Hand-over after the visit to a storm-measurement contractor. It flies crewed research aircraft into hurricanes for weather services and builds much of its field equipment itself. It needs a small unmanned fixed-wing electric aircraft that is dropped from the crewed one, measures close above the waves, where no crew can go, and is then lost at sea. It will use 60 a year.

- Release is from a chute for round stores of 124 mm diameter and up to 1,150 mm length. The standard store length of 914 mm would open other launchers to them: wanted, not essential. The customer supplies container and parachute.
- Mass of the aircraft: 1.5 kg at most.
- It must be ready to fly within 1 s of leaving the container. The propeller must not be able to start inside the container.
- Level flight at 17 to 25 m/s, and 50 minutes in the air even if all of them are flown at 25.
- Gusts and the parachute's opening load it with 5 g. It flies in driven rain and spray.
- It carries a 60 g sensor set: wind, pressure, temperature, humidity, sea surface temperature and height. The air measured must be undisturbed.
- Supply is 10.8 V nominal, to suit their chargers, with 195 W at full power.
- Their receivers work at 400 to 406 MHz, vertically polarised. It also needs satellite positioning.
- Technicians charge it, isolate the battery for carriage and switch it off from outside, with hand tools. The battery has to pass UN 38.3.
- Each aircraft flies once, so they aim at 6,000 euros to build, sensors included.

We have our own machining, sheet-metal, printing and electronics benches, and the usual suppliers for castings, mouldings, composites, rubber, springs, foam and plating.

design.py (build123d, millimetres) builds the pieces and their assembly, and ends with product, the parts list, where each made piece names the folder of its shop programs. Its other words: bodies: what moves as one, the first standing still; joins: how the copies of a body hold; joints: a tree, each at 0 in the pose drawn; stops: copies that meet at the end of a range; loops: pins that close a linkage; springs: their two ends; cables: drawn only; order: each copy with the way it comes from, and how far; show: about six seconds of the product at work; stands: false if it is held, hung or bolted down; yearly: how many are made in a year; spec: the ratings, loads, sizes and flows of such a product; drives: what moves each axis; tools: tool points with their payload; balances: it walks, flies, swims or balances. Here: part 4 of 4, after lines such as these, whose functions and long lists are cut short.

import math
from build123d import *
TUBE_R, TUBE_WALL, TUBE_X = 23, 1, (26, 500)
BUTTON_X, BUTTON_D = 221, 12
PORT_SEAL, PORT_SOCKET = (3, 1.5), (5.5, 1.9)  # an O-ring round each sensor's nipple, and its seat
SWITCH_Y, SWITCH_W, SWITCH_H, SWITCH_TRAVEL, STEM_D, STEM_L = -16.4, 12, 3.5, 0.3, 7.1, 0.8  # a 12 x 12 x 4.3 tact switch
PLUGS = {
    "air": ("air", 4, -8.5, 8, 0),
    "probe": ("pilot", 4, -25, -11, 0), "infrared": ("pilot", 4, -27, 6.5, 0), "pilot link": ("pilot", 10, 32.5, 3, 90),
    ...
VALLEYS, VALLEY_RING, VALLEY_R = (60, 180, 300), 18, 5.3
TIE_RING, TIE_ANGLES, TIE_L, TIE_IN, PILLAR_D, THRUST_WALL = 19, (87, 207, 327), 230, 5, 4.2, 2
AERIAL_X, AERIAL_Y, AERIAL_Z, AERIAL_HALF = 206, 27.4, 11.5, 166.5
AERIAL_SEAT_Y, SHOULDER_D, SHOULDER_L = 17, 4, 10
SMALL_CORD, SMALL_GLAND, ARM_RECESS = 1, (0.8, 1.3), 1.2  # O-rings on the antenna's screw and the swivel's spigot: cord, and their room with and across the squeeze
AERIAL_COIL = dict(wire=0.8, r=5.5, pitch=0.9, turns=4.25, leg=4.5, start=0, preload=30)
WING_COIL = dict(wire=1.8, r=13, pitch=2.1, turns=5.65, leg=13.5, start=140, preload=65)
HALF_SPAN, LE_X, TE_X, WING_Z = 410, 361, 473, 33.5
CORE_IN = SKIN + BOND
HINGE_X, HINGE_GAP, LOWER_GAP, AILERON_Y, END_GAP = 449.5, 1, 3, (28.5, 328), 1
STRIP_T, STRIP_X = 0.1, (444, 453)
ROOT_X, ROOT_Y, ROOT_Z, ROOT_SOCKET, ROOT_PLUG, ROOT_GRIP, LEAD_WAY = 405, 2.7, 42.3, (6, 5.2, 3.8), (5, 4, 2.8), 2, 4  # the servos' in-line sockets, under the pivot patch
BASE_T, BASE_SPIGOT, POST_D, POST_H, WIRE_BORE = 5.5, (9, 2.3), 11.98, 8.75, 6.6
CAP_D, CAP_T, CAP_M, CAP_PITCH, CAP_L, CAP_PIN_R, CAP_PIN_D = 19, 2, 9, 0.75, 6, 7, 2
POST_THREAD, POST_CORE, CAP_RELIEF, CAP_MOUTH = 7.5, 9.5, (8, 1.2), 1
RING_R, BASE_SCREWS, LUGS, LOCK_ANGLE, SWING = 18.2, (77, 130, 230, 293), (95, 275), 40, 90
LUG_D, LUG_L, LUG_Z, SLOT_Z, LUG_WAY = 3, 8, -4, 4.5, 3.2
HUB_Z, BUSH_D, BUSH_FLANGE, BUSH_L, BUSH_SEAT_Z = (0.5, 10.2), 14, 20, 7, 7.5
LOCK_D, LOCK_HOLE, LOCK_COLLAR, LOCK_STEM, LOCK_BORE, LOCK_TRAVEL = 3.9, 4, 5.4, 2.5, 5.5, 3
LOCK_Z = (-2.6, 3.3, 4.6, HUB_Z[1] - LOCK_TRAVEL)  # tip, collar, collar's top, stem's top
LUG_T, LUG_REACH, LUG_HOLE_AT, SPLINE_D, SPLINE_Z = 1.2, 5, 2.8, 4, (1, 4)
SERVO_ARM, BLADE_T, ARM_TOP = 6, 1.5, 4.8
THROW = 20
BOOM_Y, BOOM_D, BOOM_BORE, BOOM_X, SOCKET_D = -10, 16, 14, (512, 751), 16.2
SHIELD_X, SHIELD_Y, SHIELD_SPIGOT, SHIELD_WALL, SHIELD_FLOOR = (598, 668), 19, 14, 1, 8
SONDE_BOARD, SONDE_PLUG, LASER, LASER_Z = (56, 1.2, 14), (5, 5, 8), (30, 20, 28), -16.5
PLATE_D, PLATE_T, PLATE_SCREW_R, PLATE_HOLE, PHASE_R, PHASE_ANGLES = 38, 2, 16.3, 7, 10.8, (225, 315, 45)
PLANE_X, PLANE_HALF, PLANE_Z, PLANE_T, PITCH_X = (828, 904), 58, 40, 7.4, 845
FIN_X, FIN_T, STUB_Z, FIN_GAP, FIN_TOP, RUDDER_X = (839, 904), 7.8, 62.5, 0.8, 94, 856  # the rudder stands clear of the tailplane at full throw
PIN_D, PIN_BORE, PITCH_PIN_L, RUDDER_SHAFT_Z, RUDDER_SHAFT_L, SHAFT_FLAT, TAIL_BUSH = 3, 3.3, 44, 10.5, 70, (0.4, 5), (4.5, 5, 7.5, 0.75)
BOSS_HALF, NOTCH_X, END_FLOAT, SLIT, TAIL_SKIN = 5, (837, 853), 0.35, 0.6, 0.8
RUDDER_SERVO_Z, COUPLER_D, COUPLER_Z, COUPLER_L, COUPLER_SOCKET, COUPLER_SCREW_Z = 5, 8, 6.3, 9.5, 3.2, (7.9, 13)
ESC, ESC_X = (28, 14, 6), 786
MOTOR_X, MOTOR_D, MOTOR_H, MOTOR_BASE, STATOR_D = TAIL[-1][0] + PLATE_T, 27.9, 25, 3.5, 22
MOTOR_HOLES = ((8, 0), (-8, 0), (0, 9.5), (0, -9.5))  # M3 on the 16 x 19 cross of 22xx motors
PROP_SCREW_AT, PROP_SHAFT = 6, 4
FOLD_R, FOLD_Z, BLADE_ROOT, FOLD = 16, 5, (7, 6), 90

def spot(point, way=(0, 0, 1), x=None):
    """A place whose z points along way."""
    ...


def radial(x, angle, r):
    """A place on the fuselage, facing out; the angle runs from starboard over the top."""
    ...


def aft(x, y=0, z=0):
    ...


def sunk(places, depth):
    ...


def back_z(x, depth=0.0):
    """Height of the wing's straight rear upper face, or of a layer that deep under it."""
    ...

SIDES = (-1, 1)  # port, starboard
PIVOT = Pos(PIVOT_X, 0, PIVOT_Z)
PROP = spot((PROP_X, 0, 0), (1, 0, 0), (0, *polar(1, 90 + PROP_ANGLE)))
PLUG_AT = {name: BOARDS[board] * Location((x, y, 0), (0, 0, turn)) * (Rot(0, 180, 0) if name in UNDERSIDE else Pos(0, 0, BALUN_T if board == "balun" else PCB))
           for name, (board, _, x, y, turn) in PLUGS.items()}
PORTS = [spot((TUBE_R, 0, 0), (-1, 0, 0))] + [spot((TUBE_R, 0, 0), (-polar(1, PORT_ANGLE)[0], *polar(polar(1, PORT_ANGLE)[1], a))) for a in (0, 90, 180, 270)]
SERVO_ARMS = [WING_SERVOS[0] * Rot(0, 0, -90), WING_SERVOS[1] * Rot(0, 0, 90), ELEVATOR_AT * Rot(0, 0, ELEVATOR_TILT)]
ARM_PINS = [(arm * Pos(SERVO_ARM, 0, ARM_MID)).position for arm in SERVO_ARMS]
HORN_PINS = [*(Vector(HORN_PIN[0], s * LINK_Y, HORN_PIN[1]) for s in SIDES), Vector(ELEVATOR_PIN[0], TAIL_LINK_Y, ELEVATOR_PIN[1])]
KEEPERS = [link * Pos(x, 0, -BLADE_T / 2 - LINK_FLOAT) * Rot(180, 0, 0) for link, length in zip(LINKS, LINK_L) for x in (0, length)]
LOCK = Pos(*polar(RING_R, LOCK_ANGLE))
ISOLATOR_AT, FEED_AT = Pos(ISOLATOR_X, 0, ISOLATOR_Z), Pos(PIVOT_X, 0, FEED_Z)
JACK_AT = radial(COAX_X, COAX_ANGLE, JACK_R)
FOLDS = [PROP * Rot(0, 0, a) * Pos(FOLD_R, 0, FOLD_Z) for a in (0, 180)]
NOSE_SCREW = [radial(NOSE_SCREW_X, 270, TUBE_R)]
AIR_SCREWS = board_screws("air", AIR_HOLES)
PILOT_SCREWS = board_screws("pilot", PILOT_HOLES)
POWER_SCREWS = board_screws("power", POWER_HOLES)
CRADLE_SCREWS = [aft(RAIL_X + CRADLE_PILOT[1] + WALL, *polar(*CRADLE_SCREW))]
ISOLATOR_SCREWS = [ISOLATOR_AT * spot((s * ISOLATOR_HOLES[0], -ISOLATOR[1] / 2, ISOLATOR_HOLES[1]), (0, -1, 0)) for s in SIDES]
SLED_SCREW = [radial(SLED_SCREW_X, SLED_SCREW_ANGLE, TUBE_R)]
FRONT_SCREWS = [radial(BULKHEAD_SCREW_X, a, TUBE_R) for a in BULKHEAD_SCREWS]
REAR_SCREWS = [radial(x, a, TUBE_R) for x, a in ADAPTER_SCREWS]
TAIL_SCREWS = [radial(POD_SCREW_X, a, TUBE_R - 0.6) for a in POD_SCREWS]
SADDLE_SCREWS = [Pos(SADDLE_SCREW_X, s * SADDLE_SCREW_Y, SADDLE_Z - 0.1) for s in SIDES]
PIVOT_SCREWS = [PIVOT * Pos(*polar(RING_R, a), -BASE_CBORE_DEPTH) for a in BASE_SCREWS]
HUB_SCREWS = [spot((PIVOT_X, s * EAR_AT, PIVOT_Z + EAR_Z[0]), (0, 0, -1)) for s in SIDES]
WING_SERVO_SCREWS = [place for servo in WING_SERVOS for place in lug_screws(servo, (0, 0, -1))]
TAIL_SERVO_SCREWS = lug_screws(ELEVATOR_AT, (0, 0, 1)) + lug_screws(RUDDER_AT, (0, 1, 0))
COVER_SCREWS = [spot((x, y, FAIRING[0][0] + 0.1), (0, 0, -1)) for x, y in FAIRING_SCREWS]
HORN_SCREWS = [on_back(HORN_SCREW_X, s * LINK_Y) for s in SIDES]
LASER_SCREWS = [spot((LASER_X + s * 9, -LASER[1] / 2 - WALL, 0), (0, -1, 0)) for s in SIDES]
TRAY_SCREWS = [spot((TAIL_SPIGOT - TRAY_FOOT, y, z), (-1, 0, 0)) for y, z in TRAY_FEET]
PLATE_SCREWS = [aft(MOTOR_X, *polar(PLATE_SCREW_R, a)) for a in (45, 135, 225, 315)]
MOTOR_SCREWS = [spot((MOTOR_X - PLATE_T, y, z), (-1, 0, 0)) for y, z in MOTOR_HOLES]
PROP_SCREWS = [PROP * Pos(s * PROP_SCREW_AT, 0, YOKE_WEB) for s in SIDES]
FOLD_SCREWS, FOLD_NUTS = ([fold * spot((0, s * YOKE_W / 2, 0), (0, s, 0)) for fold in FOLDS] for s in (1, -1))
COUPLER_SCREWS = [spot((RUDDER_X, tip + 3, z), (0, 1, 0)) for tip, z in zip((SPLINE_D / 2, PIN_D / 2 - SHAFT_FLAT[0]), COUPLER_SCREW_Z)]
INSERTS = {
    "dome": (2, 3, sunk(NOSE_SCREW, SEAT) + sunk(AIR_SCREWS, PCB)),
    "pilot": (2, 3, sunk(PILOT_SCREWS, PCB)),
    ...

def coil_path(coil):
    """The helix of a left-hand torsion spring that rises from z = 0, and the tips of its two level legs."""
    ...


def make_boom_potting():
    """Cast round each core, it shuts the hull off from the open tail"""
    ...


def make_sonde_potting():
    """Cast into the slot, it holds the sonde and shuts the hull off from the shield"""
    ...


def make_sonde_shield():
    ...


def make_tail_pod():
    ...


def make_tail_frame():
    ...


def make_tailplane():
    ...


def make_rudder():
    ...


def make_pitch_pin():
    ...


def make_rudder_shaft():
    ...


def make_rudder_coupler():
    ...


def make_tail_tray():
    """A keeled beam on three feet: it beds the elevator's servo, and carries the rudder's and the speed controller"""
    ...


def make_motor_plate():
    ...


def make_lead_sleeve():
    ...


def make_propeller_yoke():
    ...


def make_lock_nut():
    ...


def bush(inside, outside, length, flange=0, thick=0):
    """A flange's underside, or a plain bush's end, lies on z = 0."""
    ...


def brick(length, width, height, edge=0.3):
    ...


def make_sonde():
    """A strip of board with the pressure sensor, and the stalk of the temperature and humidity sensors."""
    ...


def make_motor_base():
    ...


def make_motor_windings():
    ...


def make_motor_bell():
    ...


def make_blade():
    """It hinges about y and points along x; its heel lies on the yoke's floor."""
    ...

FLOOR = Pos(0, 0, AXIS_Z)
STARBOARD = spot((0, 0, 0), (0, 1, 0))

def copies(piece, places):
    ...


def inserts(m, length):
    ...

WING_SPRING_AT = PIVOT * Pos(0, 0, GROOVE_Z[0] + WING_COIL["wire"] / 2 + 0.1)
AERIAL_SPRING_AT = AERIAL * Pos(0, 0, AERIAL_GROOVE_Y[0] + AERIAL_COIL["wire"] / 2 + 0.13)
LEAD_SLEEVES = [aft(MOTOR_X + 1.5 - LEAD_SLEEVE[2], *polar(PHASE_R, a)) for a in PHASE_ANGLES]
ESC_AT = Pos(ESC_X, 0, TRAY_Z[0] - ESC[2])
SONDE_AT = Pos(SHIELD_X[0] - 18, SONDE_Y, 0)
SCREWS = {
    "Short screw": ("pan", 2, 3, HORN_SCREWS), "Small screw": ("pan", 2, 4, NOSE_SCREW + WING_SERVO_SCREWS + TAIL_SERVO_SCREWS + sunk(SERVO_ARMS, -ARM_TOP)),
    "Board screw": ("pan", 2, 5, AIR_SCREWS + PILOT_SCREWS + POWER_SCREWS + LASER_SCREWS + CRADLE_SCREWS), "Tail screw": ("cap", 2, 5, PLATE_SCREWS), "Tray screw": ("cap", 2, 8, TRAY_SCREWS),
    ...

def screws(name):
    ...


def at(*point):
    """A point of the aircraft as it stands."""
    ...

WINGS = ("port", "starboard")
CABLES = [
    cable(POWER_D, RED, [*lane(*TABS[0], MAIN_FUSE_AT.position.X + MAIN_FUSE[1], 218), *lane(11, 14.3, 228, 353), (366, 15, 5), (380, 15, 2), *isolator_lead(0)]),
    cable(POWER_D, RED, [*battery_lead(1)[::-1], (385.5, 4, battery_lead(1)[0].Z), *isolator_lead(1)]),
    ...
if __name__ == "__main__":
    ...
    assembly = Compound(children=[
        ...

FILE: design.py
        FLOOR * make_boom_potting(),  # Boom potting-1
        FLOOR * make_sonde_shield(),  # Sonde shield-1
        FLOOR * SONDE_AT * make_sonde(),  # Sonde-1
        FLOOR * make_sonde_potting(),  # Sonde potting-1
        FLOOR * make_tail_pod(),  # Tail pod-1
        FLOOR * make_tail_frame(),  # Tail frame-1
        FLOOR * make_tail_tray(),  # Tail tray-1
        FLOOR * ESC_AT * brick(*ESC, 1),  # Speed controller-1
        FLOOR * make_tailplane(),  # Tailplane-1
        FLOOR * Pos(PITCH_X, -PITCH_PIN_L / 2, PLANE_Z) * STARBOARD * make_pitch_pin(),  # Pitch pin-1
        *copies(bush(PIN_D, *TAIL_BUSH), [spot((PITCH_X, s * BOSS_HALF, PLANE_Z), (0, s, 0)) for s in SIDES]),  # Pitch bush
        FLOOR * make_rudder(),  # Rudder-1
        FLOOR * Pos(RUDDER_X, 0, RUDDER_SHAFT_Z) * make_rudder_shaft(),  # Rudder shaft-1
        FLOOR * Pos(RUDDER_X, 0, STUB_Z) * bush(PIN_D, *TAIL_BUSH),  # Rudder bush-1

        FLOOR * Pos(RUDDER_X, 0, COUPLER_Z) * make_rudder_coupler(),  # Rudder coupler-1
        FLOOR * aft(MOTOR_X - PLATE_T) * make_motor_plate(),  # Motor plate-1
        *copies(make_lead_sleeve(), LEAD_SLEEVES),  # Lead sleeve
        FLOOR * aft(MOTOR_X) * make_motor_base(),  # Motor base-1
        FLOOR * aft(MOTOR_X) * make_motor_windings(),  # Motor windings-1
        FLOOR * PROP * Pos(0, 0, -MOTOR_H) * make_motor_bell(),  # Motor bell-1
        FLOOR * PROP * make_propeller_yoke(),  # Propeller yoke-1
        *copies(make_blade(), FOLDS),  # Blade
        *inserts(2, 3),  # Insert M2
        *inserts(2.5, 4),  # Insert M2.5
        *inserts(3, 4),  # Insert M3
        *inserts(3, 5),  # Long insert M3
        *screws("Short screw"),  # Short screw
        *screws("Small screw"),  # Small screw
        *screws("Board screw"),  # Board screw
        *screws("Tail screw"),  # Tail screw
        *screws("Tray screw"),  # Tray screw
        *screws("Fairing screw"),  # Fairing screw
        *screws("Hull screw"),  # Hull screw
        *screws("Saddle screw"),  # Saddle screw
        *screws("Hub screw"),  # Hub screw
        *screws("Base screw"),  # Base screw
        *screws("Motor screw"),  # Motor screw
        *screws("Yoke screw"),  # Yoke screw
        *screws("Blade screw"),  # Blade screw
        *copies(make_lock_nut(), FOLD_NUTS),  # Lock nut
        *screws("Set screw"),  # Set screw
        *screws("Isolator fixing"),  # Isolator fixing
    ])


# ================================================================ names
def of(name, *numbers):
    return [f"{name}-{k}" for k in numbers]


def all_of(name, count):
    return of(name, *range(1, count + 1))


def screw_names(places):
    return [f"{name}-{k + 1}" for place in places for name, row in SCREWS.items() for k, other in enumerate(row[3]) if other is place or (other.position - place.position).length < 0.01]


INSERT_PIECES = {(2, 3): "Insert M2", (2.5, 4): "Insert M2.5", (3, 4): "Insert M3", (3, 5): "Long insert M3"}


def insert_names(group):
    alike = [name for name, size in INSERTS.items() if size[:2] == INSERTS[group][:2] for _ in size[2]]
    return [f"{INSERT_PIECES[INSERTS[group][:2]]}-{k + 1}" for k, name in enumerate(alike) if name == group]


def plug_name(plug):
    kind = PLUGS[plug][1]
    return {"coax": "Coax plug", "xt30": "Power plug", "upright xt30": "Battery plug", "female": "Charge socket"}.get(kind, f"Plug {kind}") + f"-{[name for name in PLUGS if PLUGS[name][1] == kind].index(plug) + 1}"


def facing(place):
    return [round(v, 4) for v in Plane(place).z_dir]


# ================================================================ order of assembly
FORE, AFT, PORT, STBD, ABOVE, BELOW = (-1, 0, 0), (1, 0, 0), (0, -1, 0), (0, 1, 0), (0, 0, 1), (0, 0, -1)
BOARD_PIECES = {"air": "Air data board-1", "pilot": "Autopilot board-1", "power": "Power board-1", "balun": "Balun board-1"}
HOSTS = {"dome": "Probe dome-1", "pilot": "Avionics sled-1", "sled": "Avionics sled-1", "power": "Power cradle-1", "ties": "Avionics sled-1", "servo": "Centre insert-1", "tray": "Tail tray-1", "tail": "Tail frame-1", "bulkhead": "Front bulkhead-1",
         "frame": "Power cradle-1", "hub": "Centre insert-1", "adapter": "Boom adapter-1", "pod": "Tail frame-1", "saddle": "Wing saddle-1", "aerial": "Front bulkhead-1",
         "end plate": "Battery end plate-1", "bridge": "Socket bridge-1"}
ARM_SCREWS = sunk(SERVO_ARMS, -ARM_TOP)


def put(names, way=None, travel=20):
    names = [names] if isinstance(names, str) else names
    return {"put": names, "from": list(way), "travel": travel} if way else {"put": names}


def group(name, *steps):
    return {"group": name, "steps": list(steps)}


def drive(places, travel=15):
    return [put(name, facing(place), travel) for name, place in zip(screw_names(places), places)]


def set_in(*groups):
    return [put(name, facing(place), 8) for each in groups for name, place in zip(insert_names(each), INSERTS[each][2])]


def fitted_board(board, *more):
    return group(f"{board} board", put(BOARD_PIECES[board]), *(put(plug_name(p), facing(PLUG_AT[p]), 10) for p in PLUGS if PLUGS[p][0] == board), *more)


def aileron_steps(k):
    return group(f"aileron {k}", put(f"Aileron horn-{k}"), put(insert_names("horn")[k - 1], facing(HORN_SCREWS[0]), 8), put(f"Aileron bottom-{k}", AFT, 30), put(f"Aileron core-{k}", ABOVE),
                 put(f"Hinge strip-{k}", ABOVE), put(f"Aileron top-{k}", ABOVE), *drive(HORN_SCREWS[k - 1:k]))


def arm_steps(k):
    return [put(f"Servo arm-{k}", facing(SERVO_ARMS[k - 1]), 22), *drive(ARM_SCREWS[k - 1:k], 22)]


def servo_steps(k):
    """The elevator's servo gets its arm later, over the end of the pushrod."""
    more = arm_steps(k) if k < 3 else [put("Rudder coupler-1", ABOVE), *drive(COUPLER_SCREWS[:1])] if k > 3 else []
    return group(f"servo {k}", put([f"Servo case-{k}", f"Servo output-{k}"]), *more)


def keeper(k):
    return put(f"Pushrod keeper-{k}", facing(KEEPERS[k - 1]), 20)


def bundle(k):
    """One third of the battery: its cells, its two plates, what is soldered to each of these, and its pads."""
    plates = ["Plus plate-1", *all_of("Bus plate", 5)][2 * k:2 * k + 2]
    fitted = [f"Link socket-{k}" if k else "Main fuse-1", f"Tap fuse-{k + 1}"], ["Long link pin-1", "Short link pin-1"][k:k + 1]
    return of("Cell", 3 * k + 1, 3 * k + 2, 3 * k + 3), plates, fitted, of("Battery pad", 2 * k + 1, 2 * k + 2)


def bundle_steps(k, *more):
    """All soldering is done on the loose plates, away from the cells."""
    cells, plates, fitted, pads = bundle(k)
    return [*(group(f"plate {2 * k + end + 1}", put(plates[end]), *(put(name, AFT) for name in fitted[end])) for end in (0, 1)),
            group(f"bundle {k + 1}", put(f"Cell holder-{k + 1}"), put(cells, AFT, 70), put(f"Cell insulator-{k + 1}", FORE), put(f"@plate {2 * k + 1}", FORE, 25), put(f"@plate {2 * k + 2}", AFT),
                  put(pads[0], FORE), put(pads[1], AFT, 30), *more)]


# The swivel plugs itself in as it is set on, and its two leads stand up through the wing's top hole, where they are plugged in plain view.
ORDER = [
    group("base", put("Pivot base-1"), put("Swivel plug-1", BELOW)),
    group("hub", put("Pivot hub-1"), put("Pivot bush-1", ABOVE), put(all_of("Stop pad", 2), BELOW), put("Magnet-1", BELOW)),
    # The swivel is a cartridge, wound on the bench: the bare hub is set on the slack spring's leg and capped, turned by its ears until the lock pin drops in, and gets its lugs last.
    group("swivel", put("Wing saddle-1"), *set_in("saddle"), put("Spigot seal-1", ABOVE), put("@base", ABOVE), *drive(PIVOT_SCREWS), put("Thrust washer-1", ABOVE), put("Wing spring-1", ABOVE), put("@hub", ABOVE),
          put("Pivot cap-1", ABOVE), put("Lock pin-1", ABOVE), put(all_of("Stop lug", 2), ABOVE), put("Lock spring-1", ABOVE), put("Wire liner-1", ABOVE, 25)),
    aileron_steps(1), aileron_steps(2), *(servo_steps(k) for k in (1, 2, 3, 4)),
    group("wing", put("Centre insert-1"), *set_in("servo", "hub"), put(["Main spar-1", "Rear spar-1"], PORT, 470), put("Wing core-1", PORT, 370), put("Wing core-2", STBD, 370),
          put(all_of("Tip core", 2), AFT, 30), put("Lower skin-1", BELOW), put(["@aileron 1"], ABOVE), put(["@aileron 2"], ABOVE), put("Upper skin-1", ABOVE), put(all_of("Hinge tape", 2), ABOVE), put("Nose strip-1", FORE),
          put("Port tip cap-1", PORT), put("Starboard tip cap-1", STBD), put("@servo 1", BELOW), put("@servo 2", BELOW), *drive(WING_SERVO_SCREWS), *(put(name, BELOW) for name in all_of("Root socket", 2)),
          put("Aileron pushrod-1", PORT), put("Aileron pushrod-2", STBD), *(keeper(k) for k in (1, 2, 3, 4)), put("Servo fairing-1", BELOW), *drive(COVER_SCREWS)),
    group("tray", put("Tail tray-1"), *set_in("tray"), put("@servo 3", ABOVE), put("@servo 4", STBD), *drive(TAIL_SERVO_SCREWS), put("Speed controller-1", BELOW)),
    group("motor", put("Motor plate-1"), put(all_of("Lead sleeve", 3), FORE), put(["Motor base-1", "Motor windings-1", "Motor bell-1"], AFT), *drive(MOTOR_SCREWS)),
    group("rudder", put("Rudder-1"), put("Rudder shaft-1", BELOW, 45)),
    group("tailplane", put("Tailplane-1"), put("Elevator pushrod-1", PORT), keeper(6)),
    group("tail", put("Tail frame-1"), *set_in("pod", "tail"), put("Pitch bush-1", PORT), put("Pitch bush-2", STBD), put("Rudder bush-1", ABOVE), put("@tray", FORE, 75), *drive(TRAY_SCREWS),
          put("@motor", AFT, 35), *drive(PLATE_SCREWS), put("@tailplane", ABOVE, 70), put("Pitch pin-1", PORT, 85), *arm_steps(3), keeper(5),
          put("@rudder", ABOVE, 55), *drive(COUPLER_SCREWS[1:], 20)),
    group("sonde", put("Sonde shield-1"), put("Sonde-1", AFT, 95), {"put": ["Sonde potting-1"], "in_place": "poured"}),
    group("boom", put("Boom adapter-1"), *set_in("adapter"), put("Boom-1", AFT, 80), put("Tail pod-1", AFT, 40), put("@tail", AFT, 60), *drive(TAIL_SCREWS), put("@sonde", AFT, 20),
          {"put": ["Boom bung-1"], "path": [[-28, 0, 0], [0, -BOOM_Y, 0], [-25, 0, 0], [0, 0, 35]]}, {"put": ["Boom potting-1"], "in_place": "poured"},
          put("Laser altimeter-1", ABOVE, 45), *drive(LASER_SCREWS), put("Hull seal-2", FORE, 55)),
    *bundle_steps(0), *bundle_steps(1), *bundle_steps(2, put(all_of("Thermistor", 2), facing(radial(0, VALLEYS[2], 0)))),
    fitted_board("pilot"), fitted_board("power"), fitted_board("balun"), fitted_board("air", put(all_of("Pressure sensor", 5), FORE)),
    group("bulkhead", put("Front bulkhead-1"), *set_in("bulkhead", "aerial"), put(["Switch body-1", "Switch stem-1"], PORT), put("Aerial jack-1", facing(JACK_AT))),
    group("end plate", put("Battery end plate-1"), *set_in("end plate")),
    group("bridge", put("Socket bridge-1"), *set_in("bridge"), put("Swivel socket-1", ABOVE), put(["Isolator body-1", "Isolator screw-1"], BELOW), *drive(ISOLATOR_SCREWS, 30)),
    group("cradle", put("Power cradle-1"), *set_in("power", "frame"), put("Hall switch-1", ABOVE)),
    group("core", put("Avionics sled-1"), *set_in("pilot", "sled", "ties"), put("Infrared sensor-1", BELOW), put("Patch antenna-1", ABOVE), {"put": ["@pilot board"], "path": [[0, 0, 2.5], [-80, 0, 0]]},
          *drive(PILOT_SCREWS), put(all_of("Tie rod", 3), AFT), *(put(f"@{name}", AFT, TIE_L) for name in ("bundle 1", "bulkhead", "bundle 2", "bundle 3", "end plate")),
          put(all_of("Tie nut", 3), AFT), put("@cradle", AFT), *drive(CRADLE_SCREWS), put("@power board", ABOVE, 35), *drive(POWER_SCREWS), put("@bridge", ABOVE, 35)),
    group("aerial", put("Antenna hub-1"), put(all_of("Antenna rod", 2), STBD), put("Antenna sleeve-1", ABOVE, 155), put("Antenna sleeve-2", BELOW, 155)),
    group("probe", put("Probe dome-1"), *set_in("dome"), *(put(f"Port disc-{k + 1}", facing(port), 8) for k, port in enumerate(PORTS)), put(all_of("Port seal", 5), AFT, 20),
          put("@air board", AFT, 25), *drive(AIR_SCREWS), put("Hull seal-1", AFT, 8)),
    group("propeller", put("Propeller yoke-1"), put(all_of("Blade", 2), AFT), *drive(FOLD_SCREWS, 20),
          *(put(name, facing(place), 8) for name, place in zip(all_of("Lock nut", 2), FOLD_NUTS))),
    put("@core"), put("@boom", AFT), put("Main tube-1", FORE, 460), *drive(FRONT_SCREWS + SLED_SCREW + REAR_SCREWS), put(all_of("Lamp window", 2), ABOVE), put("Infrared collar-1", BELOW),
    put("Laser bezel-1", BELOW), put("Button cap-1", PORT), put("Button patch-1", PORT), put("@swivel", ABOVE), *drive(SADDLE_SCREWS), put("@wing", ABOVE, 30), *drive(HUB_SCREWS),
    *({"put": [name], "path": [[ROOT_PLUG[0], 0, 0], [0, 0, 15]]} for name in all_of("Root plug", 2)),
    put("Pivot patch-1", ABOVE), put("Antenna mount-1", STBD), put("Antenna seal-1", STBD), put("Antenna spring-1", STBD), put("@aerial", STBD), put("Shoulder screw-1", STBD, 25), put("@balun board", STBD),
    put("Coax grommet-1", facing(JACK_AT)), put("Aerial plug-1", facing(JACK_AT)), put("@probe", FORE, 25), *drive(NOSE_SCREW), put("@propeller", AFT), *drive(PROP_SCREWS),
    put("Belly patch-1", BELOW), put("Port patch-1", STBD)]


# ================================================================ the product
GREY_PRINT, DARK_PRINT, CARBON = "#8f9bb3 plastic", "#23262e plastic", "#30364f plastic"
SERVO = "splash-proof digital servo 8 g, 23.5 x 8 x 20, metal gears, 0.25 N m, 6 V 1 A"
MOTOR = "brushless outrunner motor 2212, 1250 KV, 12 V 20 A 240 W, two M3 propeller holes"
SWITCH = "sealed tact switch 12 x 12 x 4.3, momentary, 24 V 50 mA"
ISOLATOR_SWITCH = "screw-type battery isolator switch 12.7 x 12.7 x 6.4, 24 V 40 A, worked by a hex key"
STANDARDS = {"cap": "ISO4762", "button": "ISO7380", "pan": "ISO7045", "sunk": "ISO10642", "set": "ISO4026"}


def made(name, material, finish, folder=None, **more):
    return name, {"folder": folder or name.lower().replace(" ", "_"), "material": material, "finish": finish, **more}


def bought(name, what, material, finish, grams, **more):
    return name, {"bought": what, "material": material, "finish": finish, "grams": grams, **more}


def thread(d, pitch, start, end, male=False):
    return {"male": male, "d": d, "pitch": pitch, "from": list(start), "to": list(end)}


PIECES = dict([
    made("Main tube", "phenolic laminate", "#cfa58f plastic"), made("Probe dome", "resin", "#84909a plastic"),
    made("Lead sleeve", "silicone", "white rubber"), made("Wire liner", "silicone", "white rubber"),
    made("Lamp window", "acrylic", "clear"), *(made(name, "rubber EPDM", "black rubber") for name in ("Coax grommet", "Infrared collar")), made("Button patch", "PET", "clear", flexible=True),
    made("Belly patch", "PET", "#1f8f84 plastic", "tube_patch"), made("Pivot patch", "PET", "#2c6f8a plastic"),
    *(made(name[:-2], "FR4", "green plastic") for name in BOARD_PIECES.values()),
    *(made(name, "PA12", GREY_PRINT) for name in ("Avionics sled", "Power cradle", "Front bulkhead", "Cell holder", "Antenna mount", "Centre insert", "Servo fairing", "Boom adapter", "Tail pod",
                                                  "Tail frame", "Tail tray", "Tailplane", "Rudder", "Battery end plate", "Socket bridge")),
    *(made(name, "PA12", DARK_PRINT) for name in ("Antenna hub", "Wing saddle", "Aileron horn", "Laser bezel")), *(made(f"{side} tip cap", "PA12", CARBON) for side in ("Port", "Starboard")),
    made("Button cap", "PA12", "white plastic"), made("Sonde shield", "PA12", "white plastic"),
    *(made(name, "steel DC01", "nickel") for name in ("Bus plate", "Plus plate")), *(made(f"{size} link pin", "brass C360", "gold") for size in ("Long", "Short")),
    made("Cell insulator", "card", "card"), made("Battery pad", "foam", "black foam"), made("Boom bung", "foam", "black foam"),
    made("Stop pad", "rubber NBR", "black rubber"), made("Thrust washer", "acetal (POM)", "white plastic"),
    made("Antenna rod", "spring steel", "tin"), made("Antenna sleeve", "PVC", "#1c3358 plastic"), made("Antenna spring", "stainless spring steel 301", "stainless steel"),
    made("Wing spring", "stainless spring steel 301", "stainless steel"), made("Lock spring", "stainless spring steel 301", "stainless steel"), made("Lock pin", "stainless steel 420", "stainless steel"),
    made("Pivot base", "aluminium 7075-T6", "dark grey anodised", threads=[thread(CAP_M, CAP_PITCH, (0, 0, POST_H), (0, 0, POST_H - POST_THREAD))]),
    made("Pivot hub", "aluminium 7075-T6", "dark grey anodised"),
    made("Pivot cap", "aluminium 7075-T6", "dark grey anodised", threads=[thread(CAP_M, CAP_PITCH, (0, 0, -CAP_RELIEF[1]), (0, 0, -CAP_L), True)]),
    *(made(name, "foam", "#d9d2c0 foam") for name in ("Wing core", "Tip core", "Aileron core")),  # rigid foam, cut to section by hot wire
    *(made(name, "phenolic laminate", CARBON) for name in ("Upper skin", "Lower skin", "Aileron top", "Aileron bottom")),
    made("Nose strip", "PET", "#14161f plastic", flexible=True), made("Hinge tape", "PET", CARBON),
    made("Hinge strip", "PET", "#c9d3e2 plastic", flexible=True), made("Rudder coupler", "aluminium 6061-T6", "aluminium"),
    *(made(name, "stainless spring steel 301", "stainless steel") for name in ("Aileron pushrod", "Elevator pushrod", "Pitch pin", "Rudder shaft")),
    made("Motor plate", "aluminium 6061-T6", "black anodised"), made("Propeller yoke", "aluminium 6061-T6", "black anodised"),
    bought("Cell", "lithium-ion cell 18650, 3.6 V 3.5 Ah, flat top", "steel", "green paint", 46),
    ("Lock nut", {"bought": "ISO10511 M3", "finish": "stainless steel"}), ("Hull seal", {"bought": "ORING 41.5x1.5"}), ("Port seal", {"bought": "ORING {}x{}".format(*PORT_SEAL)}),
    ("Antenna seal", {"bought": f"ORING {SHOULDER_D}x{SMALL_CORD}"}), ("Spigot seal", {"bought": f"ORING {BASE_SPIGOT[0]}x{SMALL_CORD}"}),
    ("Tie rod", {"bought": f"ROD M2x{TIE_L}", "finish": "stainless steel"}), ("Tie nut", {"bought": "ISO4032 M2", "finish": "stainless steel"}), ("Magnet", {"bought": "MAGNET 6x3"}), ("Stop lug", {"bought": f"ISO2338 {LUG_D}x{LUG_L}"}),
    *((name, {"bought": f"INSERT M{m}x{length}"}) for (m, length), name in INSERT_PIECES.items()),
    *((name, {"bought": f"{STANDARDS[kind]} M{m}x{length}", "finish": "stainless steel"}) for name, (kind, m, length, _) in SCREWS.items()),
    bought("Shoulder screw", "shoulder screw 4 x 10, M3", "stainless steel 304", "stainless steel", 2.1, threads=[thread(3, 0.5, (0, 0, -1.5), (0, 0, -7), True)]),
    bought("Main spar", "pultruded carbon tube 6 x 4", "carbon fibre", "black plastic", 20), bought("Rear spar", "pultruded carbon tube 4 x 3", "carbon fibre", "black plastic", 7),
    bought("Boom", "roll-wrapped carbon tube 16 x 14, sold cut and notched", "carbon fibre", CARBON, 17.5),
    bought("Pivot bush", "flanged plain bush 12 x 14 x 7, flange 20, plastic", "filled pa6 with solid lubricant", "dark grey plastic", 0.6),
    *(bought(name, "flanged plain bush 3 x 4.5 x 5, flange 7.5, plastic", "filled pa6 with solid lubricant", "dark grey plastic", 0.09) for name in ("Pitch bush", "Rudder bush")),
    bought("Port disc", "self-adhesive vent 10 mm, hydrophobic ePTFE membrane, water entry over 4 bar", "ePTFE on acrylic adhesive", "#d8dade plastic", 0.02),
    bought("Port patch", "self-adhesive vent 20 mm, hydrophobic ePTFE membrane, water entry over 1 bar", "ePTFE on acrylic adhesive", "#d8dade plastic", 0.08),
    *(bought(f"{place} potting", f"neutral-cure silicone sealant, non-slump, {grams} g", "silicone", "white rubber", grams) for place, grams in (("Boom", 0.9), ("Sonde", 0.4))),
    bought("Link socket", "sprung bullet connector 2 mm, socket, gold-plated, sleeved, 25 A", "brass", "gold", 0.35),
    bought("Isolator body", ISOLATOR_SWITCH, "PA6", "white plastic", 1.6), bought("Isolator screw", ISOLATOR_SWITCH, "brass", "brass", 0.6),
    *(bought(f"Swivel {half}", f"micro circular blind-mate connector, 6 ways, 3 A, keyed, {half} with locating lug and potted leads", "PPS", "black plastic", 0.5) for half in ("plug", "socket")),
    *(bought(f"Root {half}", f"1 mm in-line connector, 3 ways, 1 A, keyed, crimped {half}", "PA6", "#eee8d8 plastic", 0.08) for half in ("plug", "socket")),
    bought("Pushrod keeper", "push-on retainer with sprung jaws, for 1.2 wire", "PA6", "black plastic", 0.01),
    bought("Main fuse", "wire-ended fuse 30 A, 32 V, sleeved", "ceramic", "black plastic", 1), bought("Tap fuse", "wire-ended fuse 0.5 A, 125 V, sleeved", "ceramic", "black plastic", 0.15),
    bought("Pressure sensor", "ported pressure sensor XGZP6859D, +-2.5 kPa, 3.3 V", "PPS", "black plastic", 0.4),
    bought("Infrared sensor", "infrared thermometer MLX90614, TO-39, 3.3 V", "steel", "nickel", 1), bought("Patch antenna", "active ceramic GNSS patch antenna 18 x 18 x 4, 3.3 V", "ceramic", "#b99a72 plastic", 6),
    bought("Thermistor", "NTC thermistor bead 10k", "epoxy", "black plastic", 0.1), bought("Hall switch", "Hall switch, open drain, 5 V, operates at 3 mT", "epoxy", "black plastic", 0.1),
    bought("Laser altimeter", "laser altimeter SF20/C, 100 m, 5 V 0.5 W", "ABS", "#2b4f8a plastic", 10,
           threads=[thread(2, 0.4, (s * 9, -LASER[1] / 2, -LASER_Z), (s * 9, 4.5 - LASER[1] / 2, -LASER_Z)) for s in SIDES]),
    bought("Sonde", "pressure, temperature and humidity sensor module RSS421, 5 V 0.3 W", "FR4", "#d8dade plastic", 8),
    bought("Speed controller", "potted brushless speed controller 30 A with current limit, 2S to 4S", "FR4", "black plastic", 7),
    bought("Switch body", SWITCH, "PA6", "black plastic", 1), bought("Switch stem", SWITCH, "PA6", "black plastic", 0.1),
    *(bought(f"Plug {ways}", f"JST SH connector, {ways} ways, header and plug, 1 A", "PA6", "#eee8d8 plastic", round(0.05 * ways, 2)) for ways in (2, 3, 4, 5, 6, 7, 10)),
    bought("Charge socket", "polarised 2 mm board socket, 5 ways, 3 A, recessed female contacts, for the shrouded plug of an external lithium balance charger", "PA6", "#eee8d8 plastic", 0.3), bought("Battery plug", "XT30 connector, upright socket and plug, 20 A on 16 AWG", "PA6", "#e3b51e plastic", 2),
    bought("Aerial jack", "MMCX coaxial jack, straight, crimped", "brass", "gold", 0.4), bought("Aerial plug", "MMCX coaxial plug, right-angle, crimped", "brass", "gold", 0.5),
    bought("Coax plug", "U.FL coaxial connector, socket and plug", "brass", "gold", 0.05), bought("Power plug", "XT30 connector, right-angle socket and plug, 20 A on 16 AWG", "PA6", "#e3b51e plastic", 2.3),
    bought("Servo case", SERVO, "aluminium 6061", "#3a3f66 anodised", 7.5), bought("Servo output", SERVO, "steel", "steel", 0.5, threads=[thread(2, 0.4, (0, 0, SPLINE_Z[1]), (0, 0, SPLINE_Z[1] - 4.5))]),
    bought("Servo arm", "servo arm, 6 mm, for a 4 mm spline of 25 teeth", "PA6-GF30", "black plastic", 0.1),
    bought("Motor base", MOTOR, "aluminium 7075", "black anodised", 7.4, threads=[thread(3, 0.5, (x, y, 0), (x, y, MOTOR_BASE)) for x, y in MOTOR_HOLES]),
    bought("Motor windings", MOTOR, "copper on silicon steel", "copper", 22.3),
    bought("Motor bell", MOTOR, "aluminium and steel", "black anodised", 23.3, threads=[thread(3, 0.5, (s * PROP_SCREW_AT, 0, MOTOR_H), (s * PROP_SCREW_AT, 0, MOTOR_H - 4.2)) for s in SIDES]),
    bought("Blade", "folding propeller blade 9 x 6.5, 6 mm root", "PA6-GF30", "#12161f plastic", 4)])


def joined(how, first, *others):
    return [[first, other, how] for other in others]


TIP_CAPS, PUSHRODS = ["Port tip cap-1", "Starboard tip cap-1"], [*all_of("Aileron pushrod", 2), "Elevator pushrod-1"]
LINK_KEEPERS = [of("Pushrod keeper", 2 * k + 1, 2 * k + 2) for k in range(len(PUSHRODS))]
# Every screw without a lock nut, and the pivot cap, is set with a threadlocker that plastics bear; silicone pieces, and the heads of screws that pass the hull, are bedded in silicone adhesive
JOINS = [
    *([name, HOSTS[each], "glue" if each == "dome" else "press"] for each in HOSTS for name in insert_names(each)),  # every insert in nylon has its knurls melted in
    *([plug_name(plug), BOARD_PIECES[row[0]], "solder"] for plug, row in PLUGS.items()),
    *joined("glue", "Probe dome-1", *all_of("Port disc", 5)), *joined("solder", "Air data board-1", *all_of("Pressure sensor", 5)),
    *joined("glue", "Main tube-1", *all_of("Lamp window", 2), "Belly patch-1", "Port patch-1", "Button patch-1", "Coax grommet-1", "Infrared collar-1", "Laser bezel-1", "Wing saddle-1", "Antenna mount-1"),
    *joined("glue", "Avionics sled-1", "Infrared sensor-1", "Patch antenna-1"), *joined("glue", "Front bulkhead-1", "Switch body-1", "Aerial jack-1"), ["Aerial plug-1", "Coax grommet-1", "glue"],
    ["Button cap-1", "Switch stem-1", "glue"], ["Power cradle-1", "Hall switch-1", "glue"], *joined("glue", "Cell-9", *all_of("Thermistor", 2)), ["Wire liner-1", "Pivot cap-1", "glue"],
    ["Socket bridge-1", "Power cradle-1", "glue"], ["Swivel plug-1", "Pivot base-1", "glue"],
    *(join for k in (1, 2) for join in ([f"Root socket-{k}", "Centre insert-1", "glue"], [f"Root plug-{k}", f"Root socket-{k}", "press"])),  # sprung contacts and a friction lock
    *joined("glue", "Motor plate-1", *all_of("Lead sleeve", 3)),
    *(join for k in range(3) for cells, plates, fitted, _ in [bundle(k)] for join in (
        *joined("glue", f"Cell holder-{k + 1}", *cells), *joined("glue", f"Cell insulator-{k + 1}", *cells), *([cell, plate, "weld"] for cell in cells for plate in plates),  # resistance spot welds
        [fitted[0][0], plates[0], "solder"], [fitted[0][1], fitted[0][0] if k else plates[0], "solder"], *joined("solder", plates[1], *fitted[1]))),
    *joined("glue", "Antenna hub-1", *all_of("Antenna rod", 2), "Balun board-1"), *joined("solder", "Balun board-1", *all_of("Antenna rod", 2)),
    *([f"Antenna sleeve-{k}", f"Antenna rod-{k}", "glue"] for k in (1, 2)),
    *joined("press", "Pivot base-1", *all_of("Stop lug", 2)), *joined("glue", "Pivot hub-1", *all_of("Stop pad", 2), "Magnet-1"),
    ["Pivot bush-1", "Pivot hub-1", "press"],  # sold oversize for an H7 bore, drawn at its fitted size
    *([spar, other, "glue"] for spar in ("Main spar-1", "Rear spar-1") for other in ("Centre insert-1", *all_of("Wing core", 2), *TIP_CAPS)),
    *([skin, other, "glue"] for skin in ("Upper skin-1", "Lower skin-1") for other in ("Centre insert-1", *all_of("Wing core", 2), *all_of("Tip core", 2))), ["Pivot patch-1", "Upper skin-1", "glue"],
    *joined("glue", "Nose strip-1", "Upper skin-1", "Lower skin-1", *all_of("Wing core", 2)), ["Upper skin-1", "Lower skin-1", "glue"],
    *(join for k in (1, 2) for join in (
        *joined("glue", f"Wing core-{k}", "Centre insert-1", f"Tip core-{k}", TIP_CAPS[k - 1], f"Hinge strip-{k}"), *joined("glue", f"Hinge strip-{k}", "Upper skin-1", f"Aileron top-{k}"),
        [f"Hinge tape-{k}", "Upper skin-1", "glue"],
        *([f"Aileron {skin}-{k}", f"Aileron {inner}-{k}", "glue"] for skin in ("top", "bottom") for inner in ("core", "horn")), [f"Aileron top-{k}", f"Aileron bottom-{k}", "glue"],
        [insert_names("horn")[k - 1], f"Aileron horn-{k}", "press"])),
    *([f"Servo arm-{k}", f"Servo output-{k}", "press"] for k in (1, 2, 3)),  # a spline of 25 teeth under a screw
    *([name, rod, "press"] for rod, names in zip(PUSHRODS, LINK_KEEPERS) for name in names),
    *joined("glue", "Boom-1", "Boom adapter-1", "Tail pod-1", "Boom bung-1", "Boom potting-1"), *joined("glue", "Sonde shield-1", "Boom adapter-1", "Sonde-1", "Sonde potting-1"), ["Speed controller-1", "Tail tray-1", "glue"],
    *joined("glue", "Tail frame-1", *all_of("Pitch bush", 2), "Rudder bush-1"), ["Pitch pin-1", "Tailplane-1", "glue"], ["Rudder shaft-1", "Rudder-1", "glue"]]

BODIES = {
    "fuselage": ["Main tube-1"],
    "wing": ["Centre insert-1", "Upper skin-1", "Lower skin-1", "Nose strip-1", *TIP_CAPS, "Main spar-1", "Rear spar-1", "Pivot patch-1", "Pivot hub-1", "Pivot bush-1", "Magnet-1", "Lock spring-1", "Servo fairing-1", *all_of("Stop pad", 2),
             *(copy for name in ("Wing core", "Tip core", "Hinge strip", "Hinge tape", "Servo case", "Root socket", "Root plug") for copy in all_of(name, 2)),
             *insert_names("servo"), *insert_names("hub"), *screw_names(HUB_SCREWS + WING_SERVO_SCREWS + COVER_SCREWS)],
    "lock pin": ["Lock pin-1"],
    **{f"{side} aileron": [*(f"Aileron {part}-{k + 1}" for part in ("horn", "core", "top", "bottom")), insert_names("horn")[k], *screw_names(HORN_SCREWS[k:k + 1])] for k, side in enumerate(WINGS)},
    **{f"{side} arm": [f"Servo output-{k + 1}", f"Servo arm-{k + 1}", *screw_names(ARM_SCREWS[k:k + 1])] for k, side in enumerate((*WINGS, "elevator"))},
    **{f"{side} pushrod": [rod, *names] for side, rod, names in zip((*WINGS, "elevator"), PUSHRODS, LINK_KEEPERS)},
    "tailplane": ["Tailplane-1", "Pitch pin-1"],
    "rudder": ["Rudder-1", "Rudder shaft-1", "Rudder coupler-1", "Servo output-4", *screw_names(COUPLER_SCREWS)],
    "propeller": ["Motor bell-1", "Propeller yoke-1", *screw_names(PROP_SCREWS + FOLD_SCREWS), *all_of("Lock nut", 2)],
    "upper blade": ["Blade-1"], "lower blade": ["Blade-2"],
    "antenna": ["Antenna hub-1", "Balun board-1", plug_name("aerial"), *all_of("Antenna rod", 2), *all_of("Antenna sleeve", 2)],
    "button": ["Switch stem-1", "Button cap-1"], "isolator": ["Isolator screw-1"]}


def hinge(name, on, moves, point, axis, limits=None, **more):
    return {"name": name, "type": "hinge", "on": on, "moves": moves, "at": at(point), "axis": list(axis), **({"range": list(limits)} if limits else {}), **more}


def coil_tips(place, coil):
    return [at((place * Pos(tip)).position) for tip in coil_path(coil)[1]]


def lock_at(z):
    return at((PIVOT * LOCK * Pos(0, 0, z)).position)


product = {
    "name": "Air-deployed fixed-wing hurricane drone",
    "yearly": 60,
    "pieces": PIECES,
    "bodies": BODIES,
    "joins": JOINS,
    "joints": [
        # Both springs open their joints; the launch tube, which is left out, holds them stowed
        hinge("antenna", "fuselage", "antenna", (AERIAL_X, AERIAL_Y, AERIAL_Z), STBD, (-90, 0)),
        hinge("wing swivel", "fuselage", "wing", PIVOT.position, ABOVE, (-SWING, 0), after={"wing lock": LOCK_TRAVEL, "antenna": -90}),
        {"name": "wing lock", "type": "slide", "on": "wing", "moves": "lock pin", "at": lock_at(LOCK_Z[1]), "axis": list(ABOVE), "range": [0, LOCK_TRAVEL]},
        *(hinge(f"{side} aileron", "wing", f"{side} aileron", (HINGE_X, s * sum(AILERON_Y) / 2, back_z(HINGE_X, CORE_IN + STRIP_T / 2)), STBD, (-THROW, THROW), flexes=f"Hinge strip-{k + 1}")
          for k, (side, s) in enumerate(zip(WINGS, SIDES))),
        hinge("elevator", "fuselage", "tailplane", (PITCH_X, 0, PLANE_Z), STBD, (-THROW, THROW)),
        hinge("rudder", "fuselage", "rudder", (RUDDER_X, 0, STUB_Z), ABOVE, (-THROW, THROW)),
        *(joint for k, (side, on) in enumerate((("port", "wing"), ("starboard", "wing"), ("elevator", "fuselage"))) for joint in (
            hinge(f"{side} servo", on, f"{side} arm", SERVO_ARMS[k].position, STBD), hinge(f"{side} pushrod", f"{side} arm", f"{side} pushrod", ARM_PINS[k], STBD))),
        hinge("propeller", "fuselage", "propeller", PROP.position, FORE),  # clockwise seen from behind, it pushes
        *(hinge(f"{name} fold", "propeller", name, fold.position, [round(-v, 4) for v in Plane(fold).y_dir], (0, FOLD), holds_by="load") for name, fold in zip(("upper blade", "lower blade"), FOLDS)),
        {"name": "button", "type": "slide", "on": "fuselage", "moves": "button", "at": at(BUTTON_X, -TUBE_R, 0), "axis": list(STBD), "range": [0, SWITCH_TRAVEL]},
        {"name": "isolator", "type": "screw", "on": "fuselage", "moves": "isolator", "at": at(ISOLATOR_AT.position), "axis": list(BELOW), "pitch": 0.4, "range": [0, 720]}],
    "loops": [{"between": [f"{side} pushrod", surface], "at": at(HORN_PINS[k]), "axis": list(STBD)} for k, (side, surface) in enumerate((("port", "port aileron"), ("starboard", "starboard aileron"), ("elevator", "tailplane")))],

    "stops": [
        {"joint": "wing swivel", "at": 0, "between": ["Stop pad-1", "Stop lug-1"]}, {"joint": "wing swivel", "at": -SWING, "between": ["Pivot hub-1", "Stop lug-1"]},
        {"joint": "wing lock", "at": 0, "between": ["Lock pin-1", "Pivot hub-1"]}, {"joint": "wing lock", "at": LOCK_TRAVEL, "between": ["Lock pin-1", "Centre insert-1"]},
        *({"joint": "antenna", "at": angle, "between": ["Antenna hub-1", "Antenna mount-1"]} for angle in (0, -90)),
        *({"joint": f"{name} blade fold", "at": 0, "between": [f"Blade-{k + 1}", "Propeller yoke-1"]} for k, name in enumerate(("upper", "lower"))),
        {"joint": "button", "at": SWITCH_TRAVEL, "between": ["Switch stem-1", "Switch body-1"]},
        {"joint": "isolator", "at": 0, "between": ["Isolator screw-1", "Isolator body-1"]}],
    "springs": [
        {"copy": "Wing spring-1", "from": ["fuselage", coil_tips(WING_SPRING_AT, WING_COIL)[0]], "to": ["wing", coil_tips(WING_SPRING_AT, WING_COIL)[1]]},
        {"copy": "Antenna spring-1", "from": ["fuselage", coil_tips(AERIAL_SPRING_AT, AERIAL_COIL)[0]], "to": ["antenna", coil_tips(AERIAL_SPRING_AT, AERIAL_COIL)[1]]},
        {"copy": "Lock spring-1", "from": ["lock pin", lock_at(LOCK_Z[2])], "to": ["wing", lock_at(HUB_Z[1])]}],
    "drives": [  # a servo gives 0.08 N m for long and 0.25 at most; the links gear it down by 1.67 (ailerons) and 1.73 (elevator) at the least
        *({"joint": f"{side} aileron", "by": [f"Servo case-{k + 1}", f"Servo output-{k + 1}"], "rated": 0.13, "peak": 0.4, "speed": 330} for k, side in enumerate(WINGS)),
        {"joint": "elevator", "by": ["Servo case-3", "Servo output-3"], "rated": 0.13, "peak": 0.42, "speed": 270},
        {"joint": "rudder", "by": ["Servo case-4", "Servo output-4"], "rated": 0.08, "peak": 0.25, "speed": 600},
        {"joint": "propeller", "by": ["Motor windings-1", "Motor bell-1"], "rated": 0.1, "peak": 0.13, "speed": 69000}],  # 7.6 mN m an ampere; 11,500 rpm
    "tools": [{"on": "Sonde-1", "at": at(SHIELD_X[1] - 10, SHIELD_Y, 0), "payload_kg": 0.06}],  # the payload is the built-in sensor set
    "cables": CABLES,
    "order": ORDER,
    "show": [
        {"move": {"antenna": -90, "wing lock": LOCK_TRAVEL, "upper blade fold": FOLD, "lower blade fold": FOLD}, "seconds": 0.6}, {"move": {"wing swivel": -SWING}, "seconds": 1},
        {"move": {"wing swivel": 0}, "seconds": 0.5}, {"move": {"antenna": 0, "wing lock": 0}, "seconds": 0.4},
        {"move": {"propeller": 720, "upper blade fold": 0, "lower blade fold": 0}, "seconds": 0.8, "steady": True},
        {"move": {"propeller": 1800, "port aileron": THROW, "starboard aileron": -THROW, "elevator": -THROW, "rudder": THROW}, "seconds": 0.9, "steady": True},
        {"move": {"propeller": 3240, "port aileron": -THROW, "starboard aileron": THROW, "elevator": THROW, "rudder": -THROW}, "seconds": 1.2, "steady": True},
        {"move": {"propeller": 4320, "port aileron": 0, "starboard aileron": 0, "elevator": 0, "rudder": 0}, "seconds": 0.9, "steady": True}],
    "balances": True,
    "stands": False,
    "spec": {"size": [914, 2 * HALF_SPAN, None], "grams": 1250, "volts": 10.8, "watts": 195}}
